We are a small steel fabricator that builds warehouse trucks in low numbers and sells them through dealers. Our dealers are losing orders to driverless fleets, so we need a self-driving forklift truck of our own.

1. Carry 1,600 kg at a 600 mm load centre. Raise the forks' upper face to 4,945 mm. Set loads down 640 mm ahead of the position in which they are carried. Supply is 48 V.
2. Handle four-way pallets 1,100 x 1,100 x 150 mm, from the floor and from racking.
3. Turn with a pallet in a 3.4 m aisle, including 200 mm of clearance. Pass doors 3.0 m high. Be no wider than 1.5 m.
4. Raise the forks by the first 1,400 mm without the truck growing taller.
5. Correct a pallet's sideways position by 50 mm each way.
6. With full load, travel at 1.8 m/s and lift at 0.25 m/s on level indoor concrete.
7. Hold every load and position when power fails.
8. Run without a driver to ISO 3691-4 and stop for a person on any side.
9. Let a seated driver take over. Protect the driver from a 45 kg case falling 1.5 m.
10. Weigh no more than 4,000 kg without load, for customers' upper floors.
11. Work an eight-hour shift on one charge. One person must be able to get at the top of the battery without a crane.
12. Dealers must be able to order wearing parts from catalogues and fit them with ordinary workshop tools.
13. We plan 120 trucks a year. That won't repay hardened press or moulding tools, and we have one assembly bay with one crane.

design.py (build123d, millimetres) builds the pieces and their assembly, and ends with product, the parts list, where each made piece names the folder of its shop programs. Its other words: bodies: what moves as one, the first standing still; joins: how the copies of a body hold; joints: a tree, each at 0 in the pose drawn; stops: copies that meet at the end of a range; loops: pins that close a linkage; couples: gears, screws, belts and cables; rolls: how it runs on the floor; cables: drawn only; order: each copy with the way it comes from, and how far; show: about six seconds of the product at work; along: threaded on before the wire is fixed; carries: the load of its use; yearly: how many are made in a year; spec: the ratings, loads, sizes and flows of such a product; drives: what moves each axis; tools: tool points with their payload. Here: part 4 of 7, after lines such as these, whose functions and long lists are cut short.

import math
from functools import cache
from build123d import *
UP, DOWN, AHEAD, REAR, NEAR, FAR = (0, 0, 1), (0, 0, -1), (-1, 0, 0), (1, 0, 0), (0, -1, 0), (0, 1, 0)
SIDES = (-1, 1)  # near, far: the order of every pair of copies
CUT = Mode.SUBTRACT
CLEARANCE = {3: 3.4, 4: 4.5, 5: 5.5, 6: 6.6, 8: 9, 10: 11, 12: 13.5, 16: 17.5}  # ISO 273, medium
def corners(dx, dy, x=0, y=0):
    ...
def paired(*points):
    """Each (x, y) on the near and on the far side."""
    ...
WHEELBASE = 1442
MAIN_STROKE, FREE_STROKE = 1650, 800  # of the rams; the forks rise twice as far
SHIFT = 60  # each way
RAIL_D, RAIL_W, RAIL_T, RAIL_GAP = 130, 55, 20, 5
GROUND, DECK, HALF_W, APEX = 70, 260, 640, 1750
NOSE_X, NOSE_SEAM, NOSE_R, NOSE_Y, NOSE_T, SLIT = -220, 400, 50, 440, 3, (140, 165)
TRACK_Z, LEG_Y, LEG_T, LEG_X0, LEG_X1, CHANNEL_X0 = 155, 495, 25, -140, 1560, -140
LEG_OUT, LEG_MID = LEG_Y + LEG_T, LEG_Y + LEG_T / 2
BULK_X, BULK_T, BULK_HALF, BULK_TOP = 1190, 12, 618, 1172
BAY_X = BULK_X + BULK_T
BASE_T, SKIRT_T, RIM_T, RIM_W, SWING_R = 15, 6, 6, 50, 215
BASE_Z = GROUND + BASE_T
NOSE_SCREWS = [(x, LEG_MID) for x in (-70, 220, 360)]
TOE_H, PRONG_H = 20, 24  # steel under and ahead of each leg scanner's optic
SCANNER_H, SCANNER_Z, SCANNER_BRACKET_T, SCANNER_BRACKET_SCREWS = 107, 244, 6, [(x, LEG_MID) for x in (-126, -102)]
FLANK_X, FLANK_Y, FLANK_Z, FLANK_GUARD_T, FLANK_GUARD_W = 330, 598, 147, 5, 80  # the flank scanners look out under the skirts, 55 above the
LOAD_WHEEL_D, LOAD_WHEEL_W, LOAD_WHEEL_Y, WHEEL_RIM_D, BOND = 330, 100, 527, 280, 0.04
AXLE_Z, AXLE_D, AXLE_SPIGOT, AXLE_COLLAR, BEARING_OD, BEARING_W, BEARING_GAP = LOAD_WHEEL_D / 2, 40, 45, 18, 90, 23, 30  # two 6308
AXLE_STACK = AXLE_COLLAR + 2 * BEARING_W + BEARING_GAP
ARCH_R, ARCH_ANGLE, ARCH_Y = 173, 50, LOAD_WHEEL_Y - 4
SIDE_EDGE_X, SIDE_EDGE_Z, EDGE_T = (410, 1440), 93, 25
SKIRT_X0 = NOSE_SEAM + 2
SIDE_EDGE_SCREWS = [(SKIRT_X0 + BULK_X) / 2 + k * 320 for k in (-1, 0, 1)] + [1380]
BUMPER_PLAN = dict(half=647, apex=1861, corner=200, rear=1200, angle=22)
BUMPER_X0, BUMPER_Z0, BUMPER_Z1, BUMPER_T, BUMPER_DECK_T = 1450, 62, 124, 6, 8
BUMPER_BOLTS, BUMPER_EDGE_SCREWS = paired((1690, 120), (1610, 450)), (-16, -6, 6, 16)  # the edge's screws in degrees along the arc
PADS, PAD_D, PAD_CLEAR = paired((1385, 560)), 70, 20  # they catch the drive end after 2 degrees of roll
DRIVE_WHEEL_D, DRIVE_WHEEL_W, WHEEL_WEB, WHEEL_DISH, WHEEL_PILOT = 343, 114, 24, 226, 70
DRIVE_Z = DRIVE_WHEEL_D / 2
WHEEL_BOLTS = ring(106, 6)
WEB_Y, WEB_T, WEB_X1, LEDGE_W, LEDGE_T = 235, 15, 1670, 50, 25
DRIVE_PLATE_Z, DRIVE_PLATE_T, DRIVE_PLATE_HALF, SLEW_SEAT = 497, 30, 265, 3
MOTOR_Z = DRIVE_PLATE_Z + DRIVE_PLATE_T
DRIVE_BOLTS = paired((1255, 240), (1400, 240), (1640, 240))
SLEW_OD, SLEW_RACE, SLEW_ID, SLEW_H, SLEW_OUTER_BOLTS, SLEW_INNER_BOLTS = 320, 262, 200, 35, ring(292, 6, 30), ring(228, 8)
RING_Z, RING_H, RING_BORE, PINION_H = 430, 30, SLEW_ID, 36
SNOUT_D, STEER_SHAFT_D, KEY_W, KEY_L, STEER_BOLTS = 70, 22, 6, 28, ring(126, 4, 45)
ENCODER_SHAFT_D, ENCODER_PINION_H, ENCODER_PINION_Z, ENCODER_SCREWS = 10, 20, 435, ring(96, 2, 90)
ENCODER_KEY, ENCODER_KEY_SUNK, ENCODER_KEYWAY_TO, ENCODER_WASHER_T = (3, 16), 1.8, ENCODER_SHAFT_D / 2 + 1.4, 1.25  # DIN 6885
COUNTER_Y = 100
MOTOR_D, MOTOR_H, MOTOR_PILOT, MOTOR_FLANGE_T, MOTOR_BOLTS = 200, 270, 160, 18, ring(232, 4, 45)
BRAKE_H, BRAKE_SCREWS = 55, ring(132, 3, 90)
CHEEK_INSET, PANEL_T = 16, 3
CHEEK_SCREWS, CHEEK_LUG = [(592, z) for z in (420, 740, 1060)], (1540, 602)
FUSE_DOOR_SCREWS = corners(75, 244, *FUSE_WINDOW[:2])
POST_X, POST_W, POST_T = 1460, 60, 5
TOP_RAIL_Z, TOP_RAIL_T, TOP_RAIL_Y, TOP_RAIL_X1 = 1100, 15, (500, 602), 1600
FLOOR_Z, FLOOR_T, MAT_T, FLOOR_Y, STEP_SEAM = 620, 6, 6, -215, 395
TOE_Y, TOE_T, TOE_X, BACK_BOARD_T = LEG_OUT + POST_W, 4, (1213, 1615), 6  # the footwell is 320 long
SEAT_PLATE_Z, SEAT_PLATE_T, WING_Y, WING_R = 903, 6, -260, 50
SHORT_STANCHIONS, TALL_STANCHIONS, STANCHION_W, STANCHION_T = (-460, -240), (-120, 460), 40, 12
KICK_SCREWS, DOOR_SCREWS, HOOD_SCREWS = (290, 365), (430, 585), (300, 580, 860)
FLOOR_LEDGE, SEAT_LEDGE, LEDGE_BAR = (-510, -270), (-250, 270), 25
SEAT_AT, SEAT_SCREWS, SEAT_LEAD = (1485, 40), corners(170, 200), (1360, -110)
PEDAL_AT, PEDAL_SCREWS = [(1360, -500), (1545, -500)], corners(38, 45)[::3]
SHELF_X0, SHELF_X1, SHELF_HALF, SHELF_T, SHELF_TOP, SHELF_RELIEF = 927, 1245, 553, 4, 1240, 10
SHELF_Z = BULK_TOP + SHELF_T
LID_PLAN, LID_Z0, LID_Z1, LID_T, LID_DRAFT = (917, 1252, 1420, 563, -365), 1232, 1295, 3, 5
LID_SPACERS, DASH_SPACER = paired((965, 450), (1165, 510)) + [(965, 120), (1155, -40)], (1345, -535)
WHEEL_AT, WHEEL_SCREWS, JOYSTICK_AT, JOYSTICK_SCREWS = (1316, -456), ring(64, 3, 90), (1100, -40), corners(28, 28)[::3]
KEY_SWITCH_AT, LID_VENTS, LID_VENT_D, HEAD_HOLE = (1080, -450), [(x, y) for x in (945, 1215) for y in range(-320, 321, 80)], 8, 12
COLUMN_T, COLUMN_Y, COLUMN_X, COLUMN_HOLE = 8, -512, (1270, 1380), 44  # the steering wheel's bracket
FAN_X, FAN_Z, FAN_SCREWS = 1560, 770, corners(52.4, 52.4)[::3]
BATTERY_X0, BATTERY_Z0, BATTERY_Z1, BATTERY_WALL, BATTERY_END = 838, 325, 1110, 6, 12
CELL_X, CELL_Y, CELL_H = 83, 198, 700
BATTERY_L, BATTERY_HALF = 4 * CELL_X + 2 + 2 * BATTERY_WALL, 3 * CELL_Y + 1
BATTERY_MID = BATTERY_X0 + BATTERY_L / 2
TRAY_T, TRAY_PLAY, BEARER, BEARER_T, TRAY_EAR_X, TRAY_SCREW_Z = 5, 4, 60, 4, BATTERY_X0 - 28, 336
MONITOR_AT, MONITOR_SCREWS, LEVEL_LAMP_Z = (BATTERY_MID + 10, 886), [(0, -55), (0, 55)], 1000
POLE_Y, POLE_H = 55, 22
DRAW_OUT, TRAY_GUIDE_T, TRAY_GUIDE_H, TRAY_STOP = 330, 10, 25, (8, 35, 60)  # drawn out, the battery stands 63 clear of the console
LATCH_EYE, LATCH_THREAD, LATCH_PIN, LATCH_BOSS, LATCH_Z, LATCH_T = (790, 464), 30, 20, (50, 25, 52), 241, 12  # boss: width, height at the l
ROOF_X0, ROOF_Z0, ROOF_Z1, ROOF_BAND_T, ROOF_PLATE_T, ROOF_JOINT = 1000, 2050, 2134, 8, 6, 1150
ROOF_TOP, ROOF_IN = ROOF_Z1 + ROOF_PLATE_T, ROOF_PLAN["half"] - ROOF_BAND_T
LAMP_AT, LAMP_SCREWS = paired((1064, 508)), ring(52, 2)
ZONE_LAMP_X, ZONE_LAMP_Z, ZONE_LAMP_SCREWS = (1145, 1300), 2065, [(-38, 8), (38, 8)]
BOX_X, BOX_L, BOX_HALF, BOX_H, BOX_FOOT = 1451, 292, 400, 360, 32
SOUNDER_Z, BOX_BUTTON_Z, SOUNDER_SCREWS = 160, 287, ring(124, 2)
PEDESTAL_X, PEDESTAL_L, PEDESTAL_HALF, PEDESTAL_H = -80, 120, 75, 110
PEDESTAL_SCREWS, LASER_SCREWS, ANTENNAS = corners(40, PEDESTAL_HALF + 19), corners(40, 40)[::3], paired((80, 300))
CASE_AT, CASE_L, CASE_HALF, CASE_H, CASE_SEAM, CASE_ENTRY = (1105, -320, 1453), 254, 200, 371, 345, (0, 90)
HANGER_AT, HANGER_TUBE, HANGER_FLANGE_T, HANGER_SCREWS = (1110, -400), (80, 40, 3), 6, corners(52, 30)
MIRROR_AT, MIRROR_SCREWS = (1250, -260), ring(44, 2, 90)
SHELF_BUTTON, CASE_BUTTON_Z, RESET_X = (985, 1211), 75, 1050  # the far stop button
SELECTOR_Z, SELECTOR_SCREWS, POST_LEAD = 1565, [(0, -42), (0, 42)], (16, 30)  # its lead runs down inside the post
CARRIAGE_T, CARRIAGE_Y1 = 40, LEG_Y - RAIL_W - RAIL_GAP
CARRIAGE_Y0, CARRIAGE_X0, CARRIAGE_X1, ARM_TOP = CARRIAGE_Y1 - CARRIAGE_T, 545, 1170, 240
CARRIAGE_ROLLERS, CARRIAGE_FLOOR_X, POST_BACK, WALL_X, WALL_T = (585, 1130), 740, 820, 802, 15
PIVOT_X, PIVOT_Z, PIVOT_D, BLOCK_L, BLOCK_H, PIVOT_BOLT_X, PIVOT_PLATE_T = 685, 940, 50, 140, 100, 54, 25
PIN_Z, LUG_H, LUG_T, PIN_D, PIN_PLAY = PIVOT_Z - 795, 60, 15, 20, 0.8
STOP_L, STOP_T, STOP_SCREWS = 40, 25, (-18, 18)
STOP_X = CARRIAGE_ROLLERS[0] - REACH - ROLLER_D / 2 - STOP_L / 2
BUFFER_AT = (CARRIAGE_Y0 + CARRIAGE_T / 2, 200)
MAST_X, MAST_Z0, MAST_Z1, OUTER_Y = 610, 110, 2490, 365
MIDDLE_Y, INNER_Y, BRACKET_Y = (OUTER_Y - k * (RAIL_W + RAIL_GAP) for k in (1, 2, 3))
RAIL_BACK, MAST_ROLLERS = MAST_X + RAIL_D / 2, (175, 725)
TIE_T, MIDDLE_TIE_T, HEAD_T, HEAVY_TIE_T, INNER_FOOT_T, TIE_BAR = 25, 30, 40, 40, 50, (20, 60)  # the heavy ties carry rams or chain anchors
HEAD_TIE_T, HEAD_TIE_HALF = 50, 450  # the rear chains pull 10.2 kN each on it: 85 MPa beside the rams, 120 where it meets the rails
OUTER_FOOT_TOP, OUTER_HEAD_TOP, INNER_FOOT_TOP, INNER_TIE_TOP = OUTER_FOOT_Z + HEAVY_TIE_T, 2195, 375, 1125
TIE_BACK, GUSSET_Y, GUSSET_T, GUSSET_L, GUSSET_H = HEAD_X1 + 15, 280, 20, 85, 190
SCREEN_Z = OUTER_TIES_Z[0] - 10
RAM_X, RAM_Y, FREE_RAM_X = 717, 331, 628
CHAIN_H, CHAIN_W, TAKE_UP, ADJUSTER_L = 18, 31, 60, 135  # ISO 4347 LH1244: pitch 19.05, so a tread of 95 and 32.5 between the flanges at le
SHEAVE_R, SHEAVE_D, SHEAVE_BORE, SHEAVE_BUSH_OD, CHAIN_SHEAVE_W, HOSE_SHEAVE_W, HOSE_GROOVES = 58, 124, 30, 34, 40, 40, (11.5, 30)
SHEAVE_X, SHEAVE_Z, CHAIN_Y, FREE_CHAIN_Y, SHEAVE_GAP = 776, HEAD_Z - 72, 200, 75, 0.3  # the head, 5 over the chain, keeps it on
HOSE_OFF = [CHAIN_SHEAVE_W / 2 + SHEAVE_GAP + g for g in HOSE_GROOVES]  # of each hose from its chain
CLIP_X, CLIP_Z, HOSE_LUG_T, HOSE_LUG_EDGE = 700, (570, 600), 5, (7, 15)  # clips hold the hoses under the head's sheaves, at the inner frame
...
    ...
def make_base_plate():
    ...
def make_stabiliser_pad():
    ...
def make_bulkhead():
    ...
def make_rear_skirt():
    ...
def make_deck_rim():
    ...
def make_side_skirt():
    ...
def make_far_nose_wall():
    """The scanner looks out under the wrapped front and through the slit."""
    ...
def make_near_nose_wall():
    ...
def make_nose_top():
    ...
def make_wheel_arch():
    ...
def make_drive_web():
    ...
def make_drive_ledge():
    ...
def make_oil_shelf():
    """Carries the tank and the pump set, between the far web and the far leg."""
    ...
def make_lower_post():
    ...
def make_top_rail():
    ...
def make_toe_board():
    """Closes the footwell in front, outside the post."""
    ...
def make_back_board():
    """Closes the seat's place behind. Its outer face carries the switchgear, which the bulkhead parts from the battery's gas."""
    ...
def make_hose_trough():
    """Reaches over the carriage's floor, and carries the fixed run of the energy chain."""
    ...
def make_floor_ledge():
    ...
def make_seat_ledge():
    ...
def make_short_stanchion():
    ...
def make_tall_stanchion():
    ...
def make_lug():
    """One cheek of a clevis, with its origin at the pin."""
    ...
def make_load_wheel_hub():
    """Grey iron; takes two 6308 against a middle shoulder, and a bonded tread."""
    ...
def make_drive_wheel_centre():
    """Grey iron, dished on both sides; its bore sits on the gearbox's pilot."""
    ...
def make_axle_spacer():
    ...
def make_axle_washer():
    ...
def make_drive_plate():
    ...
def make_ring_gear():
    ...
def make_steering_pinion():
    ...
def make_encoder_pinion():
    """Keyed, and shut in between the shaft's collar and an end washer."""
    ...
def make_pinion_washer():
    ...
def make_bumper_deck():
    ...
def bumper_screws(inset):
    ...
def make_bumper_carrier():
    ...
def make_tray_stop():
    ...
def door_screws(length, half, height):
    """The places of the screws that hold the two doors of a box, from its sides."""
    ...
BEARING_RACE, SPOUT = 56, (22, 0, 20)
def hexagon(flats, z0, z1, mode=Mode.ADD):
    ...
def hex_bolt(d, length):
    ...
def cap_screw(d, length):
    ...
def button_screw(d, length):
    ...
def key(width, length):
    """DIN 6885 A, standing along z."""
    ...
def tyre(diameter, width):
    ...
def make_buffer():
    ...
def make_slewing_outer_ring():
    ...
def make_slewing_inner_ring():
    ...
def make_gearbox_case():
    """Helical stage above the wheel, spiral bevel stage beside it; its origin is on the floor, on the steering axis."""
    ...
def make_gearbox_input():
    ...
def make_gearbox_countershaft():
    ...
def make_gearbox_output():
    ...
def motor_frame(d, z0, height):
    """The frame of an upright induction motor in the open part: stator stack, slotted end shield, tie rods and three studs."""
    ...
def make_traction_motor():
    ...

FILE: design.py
def make_traction_rotor():
    low = 410 - MOTOR_Z
    with BuildPart() as p:
        revolve(profile((0, low), (23.95, low, 1), (23.95, low + 36), (30, low + 36), (30, 26), (120, 26), (120, MOTOR_H - 36), (30, MOTOR_H - 36),
                        (30, MOTOR_H), (23.95, MOTOR_H), (23.95, MOTOR_H + 25, 1), (0, MOTOR_H + 25)))
        block(8.97, 13, -12, 12, low, low + 36, mode=CUT)
        block(8.97, 13, -12, 12, MOTOR_H, MOTOR_H + 25, mode=CUT)
    return p.part


def make_brake_magnet():
    with BuildPart() as p:
        revolve(profile((118, 0), (150, 0), (150, BRAKE_H, 2), (45, BRAKE_H), (45, 12), (118, 12)))
        drill(CLEARANCE[6], BRAKE_H, UP, *at_height(0, BRAKE_SCREWS))
    return p.part


def make_brake_disc():
    with BuildPart() as p:
        revolve(profile((0, 0.3), (114, 0.3), (114, 11.7), (40, 11.7), (40, 22), (0, 22)))
        with BuildSketch():
            Circle(12)
            rect(9, 13, -12, 12, mode=CUT)
        extrude(amount=22, mode=CUT)
    return p.part


def make_steering_gearmotor():
    """The top 40 of its body is the spring-applied brake, under the encoder's cap."""
    with BuildPart() as p:
        revolve(profile((0, -62), (SNOUT_D - 0.05, -62, 1), (SNOUT_D - 0.05, 0), (146, 0), (146, 12), (90, 12), (90, 95), (110, 105), (110, 302, 4), (70, 302), (70, 330, 3), (0, 330)))
        for z in (125, 140, 225, 240):
            with Locations((0, 0, z)), PolarLocations(55, 4):
                Box(14, 46, 7, mode=CUT)
        drill(30.1, 70, UP, (0, 0, -62))
        drill(CLEARANCE[8], 12, UP, *at_height(0, STEER_BOLTS))
    return p.part


def make_steering_shaft():
    low = RING_Z - 3 - MOTOR_Z
    with BuildPart() as p:
        revolve(profile((0, low + 1), (STEER_SHAFT_D - 0.02, low + 1, 1), (STEER_SHAFT_D - 0.02, low + PINION_H), (30, low + PINION_H), (30, 7.9), (0, 7.9)))
        with Locations((STEER_SHAFT_D / 2 - 3.5, 0, low + PINION_H / 2)):
            add(key(KEY_W, KEY_L), mode=CUT)
        drill(8, 20, UP, (0, 0, low + 1))
    return p.part


def make_steering_encoder():
    with BuildPart() as p:
        with BuildSketch():
            SlotOverall(116, 76, rotation=90)
        extrude(amount=6)
        revolve(profile((0, -60), (40, -60), (40, -20), (SNOUT_D - 0.05, -10), (SNOUT_D - 0.05, 0), (58, 0), (58, 60, 3), (0, 60)))
        drill(ENCODER_SHAFT_D + 0.05, 50, UP, (0, 0, -60))
        drill(CLEARANCE[8], 6, UP, *at_height(0, ENCODER_SCREWS))
    return p.part


def make_encoder_shaft():
    """Its origin is at its lower end."""
    d, seat, top = ENCODER_SHAFT_D - 0.02, ENCODER_PINION_H, MOTOR_Z - ENCODER_PINION_Z - 10.1
    with BuildPart() as p:
        revolve(profile((0, 0), (d, 0, 0.5), (d, seat), (18, seat), (18, seat + 5), (d, seat + 5), (d, top), (0, top)))
        with Locations((ENCODER_SHAFT_D / 2 - ENCODER_KEY_SUNK, 0, seat / 2)):
            add(key(*ENCODER_KEY), mode=CUT)
        drill(4, 12, UP, (0, 0, 0))
    return p.part


# ---------------------------------------------------------------- bought units of the hydraulics


def make_pump_motor():
    with BuildPart() as p:
        block(-95, 95, -95, 95, 0, PUMP_FLANGE_T, 18)
        motor_frame(176, PUMP_FLANGE_T, 390)
        drill(CLEARANCE[8], PUMP_FLANGE_T, UP, *at_height(0, MOUNTS))
        drill(8, 20, UP, *at_height(0, PUMP_SCREWS))
        drill(50, 8, UP, (0, 0, 0))
    return p.part


def make_gear_pump():
    """Hangs under its motor: suction toward -x, pressure toward -y."""
    with BuildPart() as p:
        block(-60, 60, -45, 45, -12, 0, 10)
        peg(49.95, 6, UP, (0, 0, 0))
        block(-38, 38, -43, 43, -125, -12, 14)
        peg(34, 26, AHEAD, (-38, 0, -75))
        peg(28, 20, NEAR, (0, -43, -75))
        peg(20, 24, AHEAD, (0, -53, -75))
        drill(CLEARANCE[8], 12, DOWN, *at_height(0, PUMP_SCREWS))
    return p.part


def make_valve_block():
    """Inlet section with the relief valve, and four closed-centre proportional sections with load-holding and shock valves."""
    with BuildPart() as p:
        block(-124, 124, -50, 50, 0, 10, 6)
        for x in VALVE_SECTIONS:
            block(x - 19.5, x + 19.5, -50, 50, 10, 95, 3)
            peg(19, 14, NEAR, *[(x, -50, z) for z in VALVE_PORTS])
        peg(34, 62, UP, *[(x, y, 95) for x in VALVE_SECTIONS[:4] for y in (-22, 22)])
        peg(24, 35, UP, (VALVE_SECTIONS[4], 0, 95))
        drill(CLEARANCE[8], 10, UP, *at_height(0, VALVE_SCREWS))
    return p.part


def make_lowering_valve():
    """Limits the fall if a hose bursts. Its sensor weighs the load, and ends lowering when the forks rest and the chains would slacken."""
    with BuildPart() as p:
        block(-40, 40, -22, 22, 0, 60, 3)
        peg(19, 104, REAR, (-52, 5.5, 40))
        peg(22, 10, DOWN, (0, 0, 0))
        peg(19, 12, UP, (0, 0, 60))
        peg(22, 38, FAR, (0, 22, 20))
        drill(CLEARANCE[8], 60, UP, *at_height(0, [(x, 0) for x, _ in LOWERING_SCREWS]))
    return p.part


def barb(hole, way):
    """The neck of a fitting that is pushed through the tank's wall, and catches behind it."""
    return [(hole - 4, way * 16), (hole + 1, way * (TANK_T + 1)), (hole + 1, way * TANK_T), (hole + 0.05, way * TANK_T), (hole + 0.05, 0)]


def tank_seal(hole):
    """Grommet in the tank's wall, drawn free: wall and fitting squeeze it by a fifth."""
    bore = hole - 2 * TANK_SEAL
    with BuildPart() as p:
        revolve(profile((bore, 2), (hole + 6, 2), (hole + 6, 0), (hole + 0.6, 0), (hole + 0.6, -TANK_T), (hole + 3, -TANK_T), (hole + 3, -TANK_T - 2, 1), (bore, -TANK_T - 2)))
    return p.part


def sealed_barb(hole, way):
    """The neck of a fitting that is pushed through a tank seal, and catches behind it."""
    neck_d, back = hole - 2 * TANK_SEAL + 1, TANK_T + 4
    return [(neck_d - 4, way * 22), (neck_d + 1.5, way * (back + 1)), (neck_d + 1.5, way * back), (neck_d, way * back), (neck_d, 0)]


def make_return_filter():
    """Its drop tube ends 130 under the lowest oil level."""
    with BuildPart() as p:
        revolve(profile((0, -390), (28, -390, 1), (28, -160), (FILTER_HOLE - 10, -160, 4), *sealed_barb(FILTER_HOLE, -1), (86, 0), (86, 45), (76, 58, 3), (0, 62)))
        peg(24, 55, NEAR, (0, 0, 22))
    return p.part


def make_filler_cap():
    with BuildPart() as p:
        revolve(profile((0, -20), (FILLER_HOLE - 4, -20), *barb(FILLER_HOLE, -1), (46, 0), (46, 22), (54, 22), (54, 45, 4), (0, 45)))
    return p.part


def make_suction_strainer():
    with BuildPart() as p:
        revolve(profile((0, 90), (OUTLET_HOLE - 10, 90, 2), *sealed_barb(OUTLET_HOLE, 1), (56, 0), (56, -6), (36, -6), (36, -60, 4), (0, -60)))
        peg(28, 45, REAR, (0, 0, -43))
    return p.part


# ---------------------------------------------------------------- bought electrics


def housing(length, width, height, screws, size, foot=4):
    """A box on a foot plate, in the open part; the plate reaches past its screws."""
    x, y = (max(half, max(abs(at[k]) for at in screws) + size + 2) for k, half in enumerate((length / 2, width / 2)))
    block(-x, x, -y, y, 0, foot, 3)
    block(-length / 2, length / 2, -width / 2, width / 2, foot, height, 5)
    drill(CLEARANCE[size], foot, UP, *at_height(0, screws))


def make_inverter():
    """Studs B+, B-, U, V, W, and a 35-way plug."""
    with BuildPart() as p:
        block(-96, 96, -111, 111, 0, 10, 3)
        block(-95, 95, -93, 93, 10, 62, 5)
        drill(CLEARANCE[6], 10, UP, *at_height(0, INVERTER_SCREWS))
        peg(20, 14, UP, *[(x, 55, 62) for x in (-70, -35, 0, 35, 70)])
        block(-40, 40, -75, -45, 62, 80, 4)
    return p.part


def make_contactor():
    with BuildPart() as p:
        housing(62, 86, 45, CONTACTOR_SCREWS, 6)
        block(-28, 28, -38, 38, 45, 62, 4)
        peg(16, 10, UP, (0, -22, 62), (0, 22, 62))
    return p.part


def make_main_fuse():
    with BuildPart() as p:
        housing(40, 92, 26, FUSE_SCREWS, 6)
        block(-11, 11, -20, 20, 26, 36, 2)
        peg(16, 16, UP, (0, -32, 26), (0, 32, 26))
    return p.part


def make_minus_post():
    with BuildPart() as p:
        hexagon(32, 0, 24)
        peg(16, 18, UP, (0, 0, 24))
        peg(8, 8, DOWN, (0, 0, 0))
    return p.part


def make_battery_switch():
    """Senses the battery at home."""
    with BuildPart() as p:
        revolve(profile((0, -BULK_T), (30, -BULK_T, 1), (30, BATTERY_SWITCH_L - BULK_T, 1), (0, BATTERY_SWITCH_L - BULK_T)))
    return p.part


def make_branch_fuses():
    with BuildPart() as p:
        housing(50, 70, 28, BRANCH_FUSE_SCREWS, 5)
        peg(8, 10, UP, *at_height(28, corners(12, 18)))
    return p.part


def make_fan():
    with BuildPart() as p:
        block(-59.5, 59.5, -59.5, 59.5, 0, 38, 5)
        drill(114, 38, UP, (0, 0, 0))
        peg(52, 34, UP, (0, 0, 2))
        with Locations((0, 0, 5)), PolarLocations(42, 4, 45):
            Box(36, 6, 4)
        with Locations((0, 0, 22)), PolarLocations(39, 5):
            Box(30, 34, 2, rotation=(40, 0, 0))
        drill(4, 10, UP, *at_height(0, FAN_SCREWS))
    return p.part


def make_battery_socket():
    """DIN 43589, size 320 with contacts for 400 A."""
    with BuildPart() as p:
        housing(86, 80, 46, PLUG_SCREWS, 6)
        block(-36, 36, -40, -5, 10, 40, mode=CUT)
    return p.part


def make_battery_plug():
    with BuildPart() as p:
        block(-35.9, 35.9, -40, -5, 10.1, 39.9)
        block(-43, 43, -62, -40, 8, 44, 4)
    return p.part


def finned(length, width, height, screws):
    with BuildPart() as p:
        housing(length, width, height, screws, 5)
        with Locations((0, 0, height)), GridLocations(10, 1, int(length // 10) - 1, 1):
            Box(5, width, 16, mode=CUT)
        block(-22, 22, width / 2, width / 2 + 8, 16, 32, 2)
    return p.part


def make_converter():
    return finned(90, 140, 50, CONVERTER_SCREWS)


def make_steering_controller():
    return finned(110, 160, 55, CONTROLLER_SCREWS)


def make_computer():
    return finned(200, 160, 75, COMPUTER_SCREWS)


def make_safety_controller():
    with BuildPart() as p:
        housing(120, 190, SAFETY_H - 8, SAFETY_SCREWS, 5)
        with Locations(*at_height(SAFETY_H - 8, SAFETY_PLUGS)):
            Box(34, 14, 16)
    return p.part


def make_router():
    with BuildPart() as p:
        housing(100, 126, 36, ROUTER_SCREWS, 5)
        peg(10, 10, REAR, *[(50, y, 20) for y in (-40, 40)])
    return p.part


def make_inertial_unit():
    with BuildPart() as p:
        housing(44, 50, 26, IMU_SCREWS, 5)
        peg(14, 12, FAR, (0, 25, 15))
    return p.part


def make_display():
    with BuildPart() as p:
        block(-110, 110, -80, 80, 0, 36, 10)
        block(-96, 96, -64, 64, 34, 36, mode=CUT)
        drill(4, 10, UP, *at_height(0, DISPLAY_SCREWS))
    return p.part


def draw_wire_encoder(outlet, way):
    with BuildPart() as p:
        housing(74, 66, 72, WIRE_SCREWS, 6)
        peg(12, 6, way, outlet)
    return p.part


def make_navigation_laser():
    with BuildPart() as p:
        block(-53, 53, -53, 53, 0, 55, 14)
        drill(5, 12, UP, *at_height(0, LASER_SCREWS))
        drill(72, 12, DOWN, (0, 0, 55))
    return p.part


def make_laser_head():
    with BuildPart() as p:
        revolve(profile((0, 45), (72, 45), (72, 55), (78, 55), (88, 112, 4), (0, 116)))
    return p.part


def make_leg_scanner():
    with BuildPart() as p:
        block(-32, 32, -32, 32, 0, SCANNER_H - 48, 8)
        revolve(profile((0, SCANNER_H - 48), (52, SCANNER_H - 48), (60, SCANNER_H - 2, 4), (0, SCANNER_H)))
        drill(5, 12, UP, *at_height(0, LEG_SCANNER_SCREWS))
    return p.part


def make_rear_scanner():
    with BuildPart() as p:
        housing(92, 104, 62, REAR_SCANNER_SCREWS, 6)
        revolve(profile((0, 62), (74, 62), (92, 118, 4), (0, 122)))
    return p.part


def make_pallet_camera():
    with BuildPart() as p:
        housing(94, 34, 28, CAMERA_SCREWS, 5)
        drill(16, 2, DOWN, (-28, 0, 28), (0, 0, 28), (28, 0, 28))
    return p.part


def make_fork_sensor():
    with BuildPart() as p:
        block(-24, 24, -7, 7, 0, 10, 2)
        drill(CLEARANCE[4], 10, UP, *at_height(0, FORK_SENSOR_SCREWS))
    return p.part


def make_shift_sensor():
    """Stands out past the fork frame, and looks along it at the far bracket side, 56 to 176 away."""
    with BuildPart() as p:
        block(-24, 24, -9, 9, 0, SHIFT_SENSOR_H, 2)
        drill(12, 1, NEAR, (0, 9, SHIFT_SENSOR_H - 10))  # lens
        drill(CLEARANCE[4], SHIFT_SENSOR_H, UP, *at_height(0, FORK_SENSOR_SCREWS))
    return p.part


def make_lamp_base():
    with BuildPart() as p:
        revolve(profile((0, 0), (70, 0), (70, 6), (34, 6), (24, 20), (24, 62), (60, 68), (60, 150), (52, 150), (52, 138), (0, 138)))
        drill(CLEARANCE[5], 6, UP, *at_height(0, LAMP_SCREWS))
    return p.part


def make_lamp_lens():
    tiers = [point for z in (220, 290) for point in ((60, z - 2), (56, z), (60, z + 2))]
    with BuildPart() as p:
        revolve(profile((0, 140), (52, 140), (52, 150), (60, 150), *tiers, (60, 372), (44, 386), (0, 390)))
    return p.part


def make_zone_lamp():
    """Throws a line on the floor beside the truck."""
    with BuildPart() as p:
        block(-50, 50, -25, 25, 0, 30, 12)
        block(-26, 26, -18, 2, 28, 30, 6, mode=CUT)
        with Locations(*at_height(30, ZONE_LAMP_SCREWS)):
            CounterBoreHole(CLEARANCE[5] / 2, 6, 25, 30)
    return p.part


def make_sounder():
    with BuildPart() as p:
        revolve(profile((0, PANEL_T), (94, PANEL_T), (94, 0), (142, 0), (142, -8), (104, -8), (80, -60, 4), (0, -60)))
        for d in (24, 48, 72):
            revolve(profile((d, 0), (d + 12, 0), (d + 12, PANEL_T), (d, PANEL_T)), mode=CUT)
        drill(5, 8, DOWN, *at_height(0, SOUNDER_SCREWS))
    return p.part


def panel_part(*head):
    """A part for a 22.5 hole, with an M22 barrel and its contacts behind the panel."""
    with BuildPart() as p:
        revolve(profile((0, -42), (20, -42, 1), (20, -18), (22, -18), (22, 0), *head))
    return p.part


def make_stop_button():
    return panel_part((30, 0), (30, 10), (22, 10), (22, 18), (40, 20), (40, 28), (26, 34), (0, 35))


def make_reset_button():
    return panel_part((30, 0), (30, 9, 1), (22, 9), (22, 12, 1), (0, 12))

def make_selector():
    """Manual or automatic: a turn switch in its box."""
    with BuildPart() as p:
        block(-42, 42, -55, 55, 0, 36, 8)
        peg(30, 4, UP, (0, 0, 36))
        block(-4, 4, -13, 13, 40, 50, 2)
        with Locations(*at_height(36, SELECTOR_SCREWS)):
            CounterBoreHole(CLEARANCE[5] / 2, 6, 31, 36)
    return p.part


def make_key_switch():
    with BuildPart() as p:
        add(panel_part((30, 0), (30, 10, 1), (0, 10)))
        block(-11, 11, -2, 2, 10, 32)
    return p.part


def make_antenna():
    return panel_part((60, 0), (56, 18, 5), (0, 22))


def make_battery_monitor():
    with BuildPart() as p:
        block(-45, 45, -67, 67, 0, 10, 8)
        block(-32, 32, -40, 40, 9, 10, mode=CUT)
        drill(CLEARANCE[4], 10, UP, *at_height(0, MONITOR_SCREWS))
    return p.part


def make_level_lamp():
    with BuildPart() as p:
        revolve(profile((0, -11), (16, -11, 0.6), (16, 0), (44, 0), (44, 6), (32, 12), (0, 14)))
    return p.part


def make_charging_block():
    with BuildPart() as p:
        block(-100, 100, -40, 40, 0, 18, 6)
        for x in (-38, 38):
            block(x - 30, x + 30, -30, 30, 18, 22, 4)
        drill(CLEARANCE[6], 18, UP, *at_height(0, CHARGER_SCREWS))
    return p.part


def make_cell():
    """Two poles under their caps, and the filler plug between them."""
    with BuildPart() as p:
        block(-CELL_X / 2, CELL_X / 2, -CELL_Y / 2, CELL_Y / 2, 0, CELL_H, 3)
        peg(34, POLE_H, UP, *at_height(CELL_H, paired((0, POLE_Y))))
        block(-17, 17, -17, 17, CELL_H, CELL_H + 14, 6)
    return p.part


def make_side_edge():
    """Pressure-sensitive edge on its rail."""
    x0, x1 = SIDE_EDGE_X
    with BuildPart() as p:
        with BuildSketch(Plane.YZ.offset(x0)):
            outline((-18, 0), (18, 0), (18, EDGE_T, 12), (-18, EDGE_T, 12))
        extrude(amount=x1 - x0)
        with Locations(*[(x, 0, EDGE_T) for x in SIDE_EDGE_SCREWS]):
            CounterBoreHole(CLEARANCE[6] / 2, 6.5, EDGE_T - 6, EDGE_T)
    return p.part


def make_bumper_edge():
    with BuildPart() as p:
        with BuildSketch(Plane.XY.offset(BUMPER_Z0)):
            outline(*plan(-EDGE_T, BUMPER_X0, **BUMPER_PLAN))
        extrude(amount=BUMPER_Z1 - BUMPER_Z0)
        fillet([e for e in p.edges().filter_by(Axis.Z, reverse=True) if e.center().X > BUMPER_X0 + 1], 18)
        with BuildSketch(Plane.XY.offset(BUMPER_Z0)):
            outline(*plan(0, BUMPER_X0, **BUMPER_PLAN))
        extrude(amount=BUMPER_Z1 - BUMPER_Z0, mode=CUT)
        with Locations(*bumper_screws(-EDGE_T)):
            CounterBoreHole(CLEARANCE[6] / 2, 6.5, EDGE_T - 6, EDGE_T + 1)
    return p.part


# ---------------------------------------------------------------- bought parts of the driver's place, and the load


def make_seat():
    """Faces -y, on two slide rails; its origin is on the seat plate."""
    with BuildPart() as cushion:
        with BuildSketch(Plane.YZ):
            outline((-280, 22), (300, 22), (385, 480), (290, 495), (215, 125, 40), (-280, 150))
        extrude(amount=225, both=True)
        fillet([e for e in cushion.edges() if not (e.geom_type == GeomType.LINE and e.length > 449 and 60 < e.center().Z < 200 and e.center().Y > 0)], 32)
    with BuildPart() as headrest:
        block(-95, 95, 320, 390, 530, 660)
        fillet(headrest.edges(), 28)
    with BuildPart() as p:
        add([cushion.part, headrest.part])
        peg(12, 90, UP, (-50, 345, 460), (50, 345, 460))
        for x in (-170, 170):
            block(x - 14, x + 14, -215, 215, 0, 30)
        drill(8, 16, UP, *at_height(0, SEAT_SCREWS))
    return p.part


def make_pedal():
    with BuildPart() as p:
        with BuildSketch(Plane.YZ):
            outline((-50, 5), (30, 5), (50, 22), (52, 30), (-60, 85), (-64, 77), (-30, 55))
        extrude(amount=28, both=True)
        block(-49, 49, -56, 56, 0, 5, 6)
        drill(CLEARANCE[6], 5, UP, *at_height(0, PEDAL_SCREWS))
    return p.part


def make_steering_sensor():
    """Hangs under the dash; its origin is on the underside of the steering wheel's bracket."""
    with BuildPart() as p:
        revolve(profile((0, -55), (56, -55, 3), (56, -10), (80, -10), (80, 0), (42, 0), (42, 30, 2), (0, 30)))
        drill(16.05, 40, DOWN, (0, 0, 30))
        drill(5, 10, DOWN, *at_height(0, WHEEL_SCREWS))
    return p.part


def make_steering_spindle():
    with BuildPart() as p:
        peg(16, 65, UP, (0, 0, -9.9))
        block(6, 9, -8, 8, 32, 56, mode=CUT)
        drill(6, 18, DOWN, (0, 0, 55.1))
    return p.part


def make_steering_wheel():
    with BuildPart() as p:
        with Locations((0, 0, 66)):
            Torus(88, 12)
            with PolarLocations(52, 3, 60):
                Box(68, 20, 10)
        revolve(profile((16.05, 33), (36, 33), (52, 60), (52, 74, 4), (11, 74), (11, 66), (6.6, 66), (6.6, 55.1), (16.05, 55.1)))
        block(6.03, 9, -7, 7, 33, 56)
        add(Solid.revolve(profile((0, 68), (14, 68), (14, 84), (38, 96), (38, 116, 8), (0, 116)).face(), 360, Axis.Z).moved(Pos(-62, 0, 0)))
    return p.part


def make_joystick():
    """Lift, reach, tilt and shift by hand; its origin is on the lid's underside."""
    with BuildPart() as p:
        block(-36, 36, -36, 36, -48, 0, 6)
        revolve(profile((0, 0), (42, 0), (42, 12), (18, 42), (18, 50), (34, 60), (40, 110, 8), (0, 114)))
        drill(5, 10, DOWN, *at_height(0, JOYSTICK_SCREWS))
    return p.part


def make_mirror():
    """Convex mirror on a stem; its origin is on the roof's underside."""
    with BuildPart() as p:
        add(Solid.revolve(profile((0, -14), (150, -14), (190, 2), (190, 10), (176, 10), (0, 18)).face(), 360, Axis.Z).moved(aim((0, 0, -175), FAR)))
        peg(14, 95, DOWN, (0, 0, 0))
        with BuildSketch():
            SlotOverall(62, 30, rotation=90)
        extrude(amount=-5)
        drill(CLEARANCE[5], 5, DOWN, *at_height(0, MIRROR_SCREWS))
    return p.part


def make_pallet():
    """Four-way plastic pallet; its origin is the middle of its underside."""
    half = PALLET / 2
    with BuildPart() as p:
        block(-half, half, -half, half, 0, PALLET_H, 20)
        for a, b in ((-400, -150), (150, 400)):
            block(-half, half, a, b, PALLET_DECK, PALLET_H - PALLET_DECK, mode=CUT)
            block(a, b, -half, half, PALLET_DECK, PALLET_H - PALLET_DECK, mode=CUT)
        for x, y in corners(275, 275):
            block(x - 125, x + 125, y - 125, y + 125, 0, PALLET_DECK, mode=CUT)
    return p.part


def make_cartons():
    """Cartons in stretch film."""
    half = PALLET / 2 - 8
    with BuildPart() as p:
        block(-half, half, -half, half, 0, LOAD_H)
        fillet(p.edges(), 12)
    return p.part


# ---------------------------------------------------------------- places of the copies


def turned_over(z, thickness):
    """For a plate sketched on the far side: the near one lies on its back."""
    return [flat(z + thickness) * Rot(180, 0, 0), flat(z)]


def crosswise(x, half, z, turn=AHEAD):
    """For a bar that lies across the truck."""
    return aim((x, -half, z), FAR, turn)


def rails(y):
    return [Pos(MAST_X, s * y, MAST_Z0) * Rot(0, 0, 90 + 90 * s) for s in SIDES]


def raised(places, *heights):
    return [place * flat(z) for z in heights for place in places]


def lugs(pins, gap):
    return [pin * flat(z) for pin in pins for z in (-gap / 2 - LUG_T, gap / 2)]


def behind_panel(place, thickness):
    return place * flat(-thickness) * Rot(180, 0, 0)


class CylinderPlaces:
    """Where the parts of one cylinder lie, with its rod so far out; each spout turns about its port."""

    def __init__(self, base, size, stroke, out, spout):
        self.base, self.neck, self.rod = base, base * flat(barrel_length(stroke)), base * flat(SPIGOT + PISTON_H + out)
        self.piston, self.rod_end = self.rod * Rot(180, 0, 0), self.rod * flat(rod_length(stroke))
        self.base_port = base * aim((size[0] / 2 + BARREL_T, 0, BASE_PORT_Z), REAR, spout)
        self.neck_port = self.neck * aim((size[0] / 2 + NECK_T, 0, NECK_PORT_Z), REAR, spout)


REACHER = CylinderPlaces(aim((REACH_PIN_X - EYE_Z, REACH_Y, PIN_Z), AHEAD, UP), SMALL, REACH_STROKE, 2, UP)
REACHER.neck_port *= Rot(0, 0, 180)
TILTERS = [CylinderPlaces(aim((TILT_BASE_X - EYE_Z, s * TILT_Y, PIN_Z), AHEAD, UP), SMALL, TILT_STROKE, TILT_OUT, (0, -s, 0)) for s in SIDES]
SHIFTER = CylinderPlaces(aim((SHIFT_X, SHIFT_PIN_Y - EYE_Z, FRAME_Z), NEAR, UP), SLIM, 2 * SHIFT, SHIFT, (0, -1, -1))
SHIFTER.neck_port *= Rot(0, 0, -15)
SHIFTER.rod_end *= Rot(0, 0, 90)
RAMS = [CylinderPlaces(Pos(RAM_X, s * RAM_Y, RAM_Z), PLUNGER, MAIN_STROKE, 0, (0, -s, 0)) for s in SIDES]
CENTRE = CylinderPlaces(Pos(FREE_RAM_X, 0, FREE_RAM_Z), LARGE, FREE_STROKE, LIFTED / 2, NEAR)
PINNED = [REACHER, *TILTERS, SHIFTER]
STOUT_ONES, LIFTERS = [REACHER, *TILTERS], [*RAMS, CENTRE]
ELBOWS = [at for c in (REACHER, TILTERS[0], SHIFTER) for at in (c.base_port, c.neck_port)]
BASE_PINS = [aim((REACH_PIN_X, REACH_Y, PIN_Z), FAR, AHEAD), *[aim((TILT_BASE_X, s * TILT_Y, PIN_Z), FAR, AHEAD) for s in SIDES], aim((SHIFT_X, SHIFT_PIN_Y, FRAME_Z), REAR, UP)]
ROD_PINS = [aim((REACH_ROD_X, REACH_Y, PIN_Z), FAR, AHEAD), *[aim((TILT_PIN_X, s * TILT_Y, PIN_Z), (0, s, 0), (s, 0, 0)) for s in SIDES], aim((SHIFT_X, SHIFT_ROD_Y, FRAME_Z), DOWN, FAR)]

AXLES, LOAD_WHEELS, DRIVE_AXLE = outward(0, LEG_OUT, AXLE_Z), outward(0, LOAD_WHEEL_Y, AXLE_Z), aim((WHEELBASE, 0, DRIVE_Z), FAR, REAR)
BEARINGS = raised(AXLES, AXLE_COLLAR, AXLE_STACK - BEARING_W)
STOPS = [aim((STOP_X, s * (LEG_Y - RAIL_T), TRACK_Z), (0, -s, 0), UP) for s in SIDES]
STOPS += [aim((MAST_X, s * (INNER_Y - RAIL_T), TOP_STOP_Z), (0, -s, 0), REAR) for s in SIDES]
STUBS = [at for x in CARRIAGE_ROLLERS for at in outward(x, CARRIAGE_Y1, TRACK_Z, UP)]
STUBS += [at for y, heights in ((MIDDLE_Y, MAST_ROLLERS), (INNER_Y, MAST_ROLLERS), (BRACKET_Y, BRACKET_ROLLERS)) for z in heights for at in outward(MAST_X, y, z)]
MOTOR, PINION_AT = DRIVE_AXIS * flat(MOTOR_Z), STEER_AT * flat(RING_Z - 3 - MOTOR_Z)
SLEW_Z, ENCODER_GEAR_AT = RING_Z + RING_H, ENCODER_AT * flat(ENCODER_PINION_Z - MOTOR_Z)
PUMP, TANK = Pos(*PUMP_AT, OIL_SHELF_Z + MOUNT_H), Pos(*TANK_AT, OIL_SHELF_Z)
PIVOTS, HEAD_SHEAVES = [aim((PIVOT_X, s * CARRIAGE_Y0, PIVOT_Z), (0, s, 0), (-s, 0, 0)) for s in SIDES], outward(SHEAVE_X, CHAIN_Y - CHAIN_SHEAVE_W / 2, SHEAVE_Z)
FREE_SHEAVES = outward(FREE_RAM_X, FREE_CHAIN_Y - CHAIN_SHEAVE_W / 2, CROSSHEAD_Z)
SCREEN = flat(SCREEN_Z) * across(TIE_BACK)
ADJUSTER_SEATS = [Pos(x, s * y, z) for x, y, z in ((SHEAVE_X + SHEAVE_R, CHAIN_Y, OUTER_HEAD_TOP), (FREE_RAM_X + SHEAVE_R, FREE_CHAIN_Y, INNER_TIE_TOP)) for s in SIDES]
ADJUSTERS = raised(ADJUSTER_SEATS, TAKE_UP)  # over its lock nut each has 52 to draw in, more than 2% of its chain
ANCHORS = [Pos(x, s * y, z) for x, y, z in ((SHEAVE_X - SHEAVE_R, CHAIN_Y, INNER_FOOT_TOP), (FREE_RAM_X - SHEAVE_R, FREE_CHAIN_Y, ANCHOR_PLATE_Z + TIE_T)) for s in SIDES]
ANCHOR_NUTS = [behind_panel(at, t) for at, t in zip(ANCHORS + ADJUSTER_SEATS, [INNER_FOOT_T] * 2 + [TIE_T] * 2 + [HEAD_TIE_T] * 2 + [HEAVY_TIE_T] * 2)]
HOSE_BUSHES = [at * Pos(0, s * sum(HOSE_OFF) / 2) * Rot(0, 0, turn) for at, s, turn in zip(ADJUSTER_SEATS, SIDES * 2, (180, 180, 0, 0))]  # the small bore of each takes a side-shift hose
CLIP_SEATS = [aim((CLIP_X, s * (INNER_Y - HOSE_LUG_T), z), (0, -s, 0), REAR) for z in CLIP_Z for s in SIDES]
LIFT_CLIP, FAR_SHIFT_CLIP = CLIP_SEATS[:2]
NEAR_SHIFT_CLIP, LEAD_CLIP = (at * Rot(180, 0, 0) for at in raised(CLIP_SEATS[2:], 2 * CLIP_BAND))  # turned over, for the sheaves' outer grooves
SLIDES = [crosswise(BAR_X + BAR_T / 2, SLIDE_L / 2, FRAME_Z + s * (BAR_OUT + SLIDE_T), (s, 0, 0)) for s in SIDES]
HOOKS = [Pos(FRAME_X + FRAME_T, y, FRAME_Z + s * HOOK_Z) * Rot(90 - 90 * s, 0, 0) for s in SIDES for y in (-HOOK_Y, HOOK_Y)]
FORKS = [Pos(FORK_X, 0, FORK_Z) * at for at in both_sides(FORK_Y - FORK_W / 2, FORK_W)]
FORK_SENSORS, CAMERA_AT = on(FORKS, [(FORK_SENSOR_X, FORK_SENSOR_Y)], FORK_W - REBATE_DEPTH), aim((FRAME_X, 0, FRAME_Z - CAMERA_DROP), AHEAD, FAR)
PALLET_AT = Pos(FORK_X - HEEL_R - PALLET / 2, 0, FORK_Z + FORK_T + PALLET_DECK - PALLET_H)
CELLS = [Pos(BATTERY_MID + (i - 1.5) * CELL_X, (j - 2.5) * CELL_Y, BATTERY_Z0 + BATTERY_WALL) for i in range(4) for j in range(6)[::1 - 2 * (i % 2)]]
MONITOR = aim((MONITOR_AT[0], -BATTERY_HALF - BATTERY_END, MONITOR_AT[1]), NEAR, REAR)
SEAT, PEDALS = Pos(*SEAT_AT, SEAT_PLATE_Z + SEAT_PLATE_T), [Pos(*at, FLOOR_Z + FLOOR_T) for at in PEDAL_AT]
LID_UNDER, BOARDS = LID_Z1 - LID_T, [SUPPLY_BOARD_AT, VALVE_BOARD_AT]
HAND_WHEEL, JOYSTICK = Pos(*WHEEL_AT, LID_UNDER - COLUMN_T), Pos(*JOYSTICK_AT, LID_UNDER)
LAMPS, MIRROR = [Pos(*at, ROOF_TOP) for at in LAMP_AT], Pos(*MIRROR_AT, ROOF_Z1)
PEDESTAL, SOUNDER = ROOF_BOX * Pos(PEDESTAL_X, 0, BOX_H), ROOF_BOX * aim((10, PANEL_T - BOX_HALF, SOUNDER_Z), NEAR, REAR)
HANGER_FOOT, HANGER_TOP = Pos(*HANGER_AT, CASE_AT[2] + CASE_H), Pos(*HANGER_AT, ROOF_Z1 - HANGER_FLANGE_T)
STOP_BUTTONS = [*outward(SHELF_BUTTON[0], SHELF_HALF, SHELF_BUTTON[1]), CASE * aim((0, CASE_HALF, CASE_BUTTON_Z), FAR)]
STATUS_LAMP, ANTENNA_AT = ROOF_BOX * aim((10, -BOX_HALF, BOX_BUTTON_Z), NEAR), on(ROOF_BOX, ANTENNAS, BOX_H)
KEY_SWITCH, RESET_BUTTON = Pos(*KEY_SWITCH_AT, LID_Z1), aim((RESET_X, -SHELF_HALF, SHELF_BUTTON[1]), NEAR, REAR)
PANEL_NUTS = [behind_panel(at, t) for at, t in zip([*STOP_BUTTONS, STATUS_LAMP, *ANTENNA_AT, KEY_SWITCH, RESET_BUTTON], [SHELF_T] * 2 + [PANEL_T] * 4 + [LID_T, SHELF_T])]
SIDE_EDGES = outward(0, HALF_W, SIDE_EDGE_Z)
PANEL_SCREWS = [on_panel(y, z) for ys, heights in ((SHORT_STANCHIONS, KICK_SCREWS + DOOR_SCREWS), (TALL_STANCHIONS, HOOD_SCREWS)) for z in heights for y in ys]
NEAR_POST_Y, SELECTOR = POST_W / 2 - ROOF_IN, aim((POST_X, -ROOF_IN, SELECTOR_Z), NEAR, REAR)
LATCH_BOSSES = on(flat(DECK + TRAY_T), paired(LATCH_EYE))
SLIDE_NIPPLES = on(HOOKS, [(GREASE_X, 0)], HOOK_H) + [aim((FRAME_X, y, FRAME_Z + s * GREASE_Z), AHEAD) for s in SIDES for y in (-HOOK_Y, HOOK_Y)]
FILTER, OUTLET = TANK * Pos(*FILTER_AT, TANK_H), TANK * Pos(*OUTLET_AT)
CHEEK_SCREW_AT = [aim((BULK_X, s * y, z), AHEAD) for s in SIDES for y, z in CHEEK_SCREWS]
FUSE_DOOR_SCREW_AT = [aim((x, HALF_W - CHEEK_INSET + PANEL_T, z), FAR, REAR) for x, z in FUSE_DOOR_SCREWS]
BOX_DOOR_SCREWS, CASE_DOOR_SCREWS = [ROOF_BOX * at for at in door_screws(BOX_L, BOX_HALF, BOX_H)], [CASE * at for at in door_screws(CASE_L, CASE_HALF, CASE_H)]
CHEEK_NUTS, DOOR_NUTS = [behind_panel(at, BULK_T + PANEL_T) for at in CHEEK_SCREW_AT], [behind_panel(at, 2 * PANEL_T) for at in BOX_DOOR_SCREWS + CASE_DOOR_SCREWS]
SHELF_NUTS = [behind_panel(at, SHELF_T) for at in on(flat(SHELF_Z), LID_SPACERS) + on(PLUG_AT, PLUG_SCREWS)]
UNIT_NUTS = [behind_panel(at, SHELF_T) for at in UNIT_SCREWS] + [behind_panel(at, PANEL_T) for at in CASE_UNIT_SCREWS]
BOX_NUTS = under(PEDESTAL, PEDESTAL_SCREWS, -PANEL_T) + under(HANGER_FOOT, HANGER_SCREWS, -PANEL_T)

if __name__ == "__main__":
    assembly = Compound(children=[
        flat(GROUND) * make_base_plate(),  # Base plate-1
        across(BULK_X) * make_bulkhead(),  # Bulkhead-1
        *[at * make_leg_plate() for at in both_sides(LEG_Y, LEG_T)],  # Leg plate
        *[aim((CHANNEL_X0, s * LEG_Y, TRACK_Z), REAR, (0, 0, s)) * make_leg_channel() for s in SIDES],  # Leg channel
        *[at * make_stub_axle() for at in AXLES],  # Stub axle
        *[crosswise((NOSE_X + LEG_X0) / 2, -y, TRACK_Z - (RAIL_D - TOE_H) / 2) * make_leg_toe() for y in (-LEG_OUT, NOSE_Y)],  # Leg toe
        *[Pos(FLANK_X, 0, 0) * Rot(0, 0, turn) * make_flank_guard() for turn in (180, 0)],  # Flank guard
        flat(GROUND) * make_rear_skirt(),  # Rear skirt-1
        flat(DECK - RIM_T) * make_deck_rim(),  # Deck rim-1
        *[at * make_side_skirt() for at in (aim((BULK_X, 0, 0), AHEAD, NEAR), across(SKIRT_X0))],  # Side skirt
        *[at * make_drive_web() for at in both_sides(WEB_Y, WEB_T)],  # Drive web
        *[aim((BAY_X, y, DRIVE_PLATE_Z - LEDGE_T / 2), REAR, FAR) * make_drive_ledge() for _, y in DRIVE_BOLTS[:2]],  # Drive ledge
        Location() * make_oil_shelf(),  # Oil shelf-1
        *[Pos(POST_X, s * (LEG_OUT + POST_W / 2), BASE_Z) * make_lower_post() for s in SIDES],  # Lower post
        *[at * make_top_rail() for at in turned_over(TOP_RAIL_Z, TOP_RAIL_T)],  # Top rail
        lengthwise(-TOE_Y) * make_toe_board(),  # Toe board-1
        lengthwise(LEG_OUT) * make_back_board(),  # Back board-1
        Location() * make_hose_trough(),  # Hose trough-1
        *[aim((BATTERY_X0 - DRAW_OUT, s * (LEG_Y - TRAY_STOP[0] / 2), TRACK_Z + RAIL_D / 2 + TRAY_STOP[1] / 2), AHEAD, FAR) * make_tray_stop() for s in SIDES],  # Tray stop
        *[at * make_stabiliser_pad() for at in on(flat(GROUND), PADS)],  # Stabiliser pad
        *[at * hex_bolt(12, 40) for at in on(flat(BASE_Z), PADS)],  # Pad bolt
        crosswise(BAY_X + LEDGE_BAR / 2, -FLOOR_LEDGE[0], FLOOR_Z - LEDGE_BAR / 2) * make_floor_ledge(),  # Floor ledge-1

        crosswise(BAY_X + LEDGE_BAR / 2, -SEAT_LEDGE[0], SEAT_PLATE_Z - LEDGE_BAR / 2) * make_seat_ledge(),  # Seat ledge-1
        *[at * make_short_stanchion() for at in stanchions(SHORT_STANCHIONS)],  # Short stanchion
        *[at * make_tall_stanchion() for at in stanchions(TALL_STANCHIONS)],  # Tall stanchion
        *[at * make_lug() for at in lugs(BASE_PINS, BASE_GAP)],  # Base lug
        *[at * make_lug() for at in lugs(ROD_PINS, ROD_END_GAP)],  # Rod lug
        *[at * make_track_stop() for at in STOPS],  # Track stop
        *[at * cap_screw(10, 40) for at in on(STOPS, [(x, 0) for x in STOP_SCREWS], STOP_T)],  # Stop screw
        *[aim((BULK_X, s * BUFFER_AT[0], BUFFER_AT[1]), AHEAD) * make_buffer() for s in SIDES],  # Buffer
        Location() * make_near_nose_wall(),  # Near nose wall-1
        Location() * make_far_nose_wall(),  # Far nose wall-1
        *[at * make_nose_top() for at in turned_over(DECK - NOSE_T, NOSE_T)],  # Nose top
        *[flat(AXLE_Z) * at * make_wheel_arch() for at in both_sides(ARCH_Y, HALF_W - ARCH_Y)],  # Wheel arch
        *[at * button_screw(8, 16) for at in on(flat(DECK), paired(*NOSE_SCREWS))],  # Nose screw
        *[at * make_leg_scanner() for at in LEG_SCANNER_AT],  # Leg scanner
        *[at * button_screw(5, 16) for at in under(LEG_SCANNER_AT, LEG_SCANNER_SCREWS, -SCANNER_BRACKET_T)],  # Leg scanner screw
        *[at * make_scanner_bracket() for at in turned_over(SCANNER_Z, SCANNER_BRACKET_T)],  # Scanner bracket
        *[at * button_screw(6, 16) for at in on(flat(SCANNER_Z + SCANNER_BRACKET_T), paired(*SCANNER_BRACKET_SCREWS))],  # Scanner bracket screw
        *[at * make_leg_scanner() for at in FLANK_SCANNER_AT],  # Flank scanner
        *[at * button_screw(5, 12) for at in under(FLANK_SCANNER_AT, LEG_SCANNER_SCREWS, -FLANK_GUARD_T)],  # Flank scanner screw
        *[at * make_side_edge() for at in SIDE_EDGES],  # Side edge
        *[at * cap_screw(6, 12) for x in SIDE_EDGE_SCREWS for at in outward(x, HALF_W + 6, SIDE_EDGE_Z)],  # Side edge screw
        flat(GROUND - BUMPER_DECK_T) * make_bumper_deck(),  # Bumper deck-1
        Location() * make_bumper_carrier(),  # Bumper carrier-1
        Location() * make_bumper_edge(),  # Bumper edge-1
        *[at * cap_screw(6, 12) for at in bumper_screws(-6)],  # Bumper edge screw
        *[at * hex_bolt(10, 25) for at in under(flat(GROUND - BUMPER_DECK_T), BUMPER_BOLTS)],  # Bumper bolt
        REAR_SCANNER_AT * make_rear_scanner(),  # Rear scanner-1
        *[at * button_screw(6, 12) for at in on(REAR_SCANNER_AT, REAR_SCANNER_SCREWS, 4)],  # Rear scanner screw
        CHARGER_AT * make_charging_block(),  # Charging block-1
        *[at * button_screw(6, 25) for at in on(CHARGER_AT, CHARGER_SCREWS, 18)],  # Charger screw

        *[at * make_load_wheel_hub() for at in LOAD_WHEELS],  # Load wheel hub
        *[at * tyre(LOAD_WHEEL_D, LOAD_WHEEL_W) for at in LOAD_WHEELS],  # Load tyre
        *[at * sleeve(AXLE_D, BEARING_RACE, BEARING_W) for at in BEARINGS],  # Bearing inner ring
        *[at * sleeve(BEARING_RACE, BEARING_OD, BEARING_W) for at in BEARINGS],  # Bearing outer ring
        *[at * make_axle_spacer() for at in raised(AXLES, AXLE_COLLAR + BEARING_W)],  # Axle spacer
        *[at * make_axle_washer() for at in raised(AXLES, AXLE_STACK)],  # Axle washer
        *[at * hex_bolt(12, 30) for at in raised(AXLES, AXLE_STACK + 6)],  # Axle bolt

        flat(DRIVE_PLATE_Z) * make_drive_plate(),  # Drive plate-1
        *[at * hex_bolt(12, 50) for at in on(flat(MOTOR_Z), DRIVE_BOLTS)],  # Drive plate bolt
        DRIVE_AXIS * flat(DRIVE_PLATE_Z + SLEW_SEAT - SLEW_H) * make_slewing_outer_ring(),  # Slewing outer ring-1
        DRIVE_AXIS * flat(SLEW_Z) * make_slewing_inner_ring(),  # Slewing inner ring-1
        *[at * hex_bolt(12, 50) for at in on(MOTOR, SLEW_OUTER_BOLTS)],  # Slewing bolt
        *[at * cap_screw(10, 70) for at in on(DRIVE_AXIS, SLEW_INNER_BOLTS, SLEW_Z + SLEW_H - 11)],  # Gearbox screw
        DRIVE_AXIS * flat(RING_Z) * make_ring_gear(),  # Ring gear-1
        DRIVE_AXIS * make_gearbox_case(),  # Gearbox case-1
        DRIVE_AXIS * make_gearbox_input(),  # Gearbox input-1
        DRIVE_AXIS * Pos(0, COUNTER_Y, 0) * make_gearbox_countershaft(),  # Gearbox countershaft-1
        DRIVE_AXLE * make_gearbox_output(),  # Gearbox output-1
        DRIVE_AXLE * make_drive_wheel_centre(),  # Drive wheel centre-1
        DRIVE_AXLE * flat(-DRIVE_WHEEL_W / 2) * tyre(DRIVE_WHEEL_D, DRIVE_WHEEL_W),  # Drive tyre-1
        *[at * hex_bolt(12, 45) for at in under(DRIVE_AXLE, WHEEL_BOLTS, -WHEEL_WEB / 2)],  # Wheel bolt
        MOTOR * make_traction_motor(),  # Traction motor-1
        MOTOR * make_traction_rotor(),  # Traction rotor-1
        *[at * cap_screw(10, 40) for at in on(MOTOR, MOTOR_BOLTS, MOTOR_FLANGE_T)],  # Motor screw
        MOTOR * flat(MOTOR_H) * make_brake_magnet(),  # Brake magnet-1
        MOTOR * flat(MOTOR_H) * make_brake_disc(),  # Brake disc-1
        *[at * cap_screw(6, 65) for at in on(MOTOR, BRAKE_SCREWS, MOTOR_H + BRAKE_H)],  # Brake screw
        STEER_AT * make_steering_gearmotor(),  # Steering gearmotor-1
        STEER_AT * make_steering_shaft(),  # Steering shaft-1
        PINION_AT * Pos(STEER_SHAFT_D / 2 - 3.5, 0, PINION_H / 2) * key(KEY_W, KEY_L),  # Key-1
        PINION_AT * make_steering_pinion(),  # Steering pinion-1
        PINION_AT * flat(-4) * make_pinion_washer(),  # Pinion washer-1
        behind_panel(PINION_AT, 4) * cap_screw(8, 20),  # Pinion screw-1
        *[at * cap_screw(8, 30) for at in on(STEER_AT, STEER_BOLTS, 12)],  # Gearmotor screw
        ENCODER_AT * make_steering_encoder(),  # Steering encoder-1
        ENCODER_GEAR_AT * make_encoder_shaft(),  # Encoder shaft-1
        ENCODER_GEAR_AT * make_encoder_pinion(),  # Encoder pinion-1
        ENCODER_GEAR_AT * Pos(ENCODER_SHAFT_D / 2 - ENCODER_KEY_SUNK, 0, ENCODER_PINION_H / 2) * key(*ENCODER_KEY),  # Encoder key-1
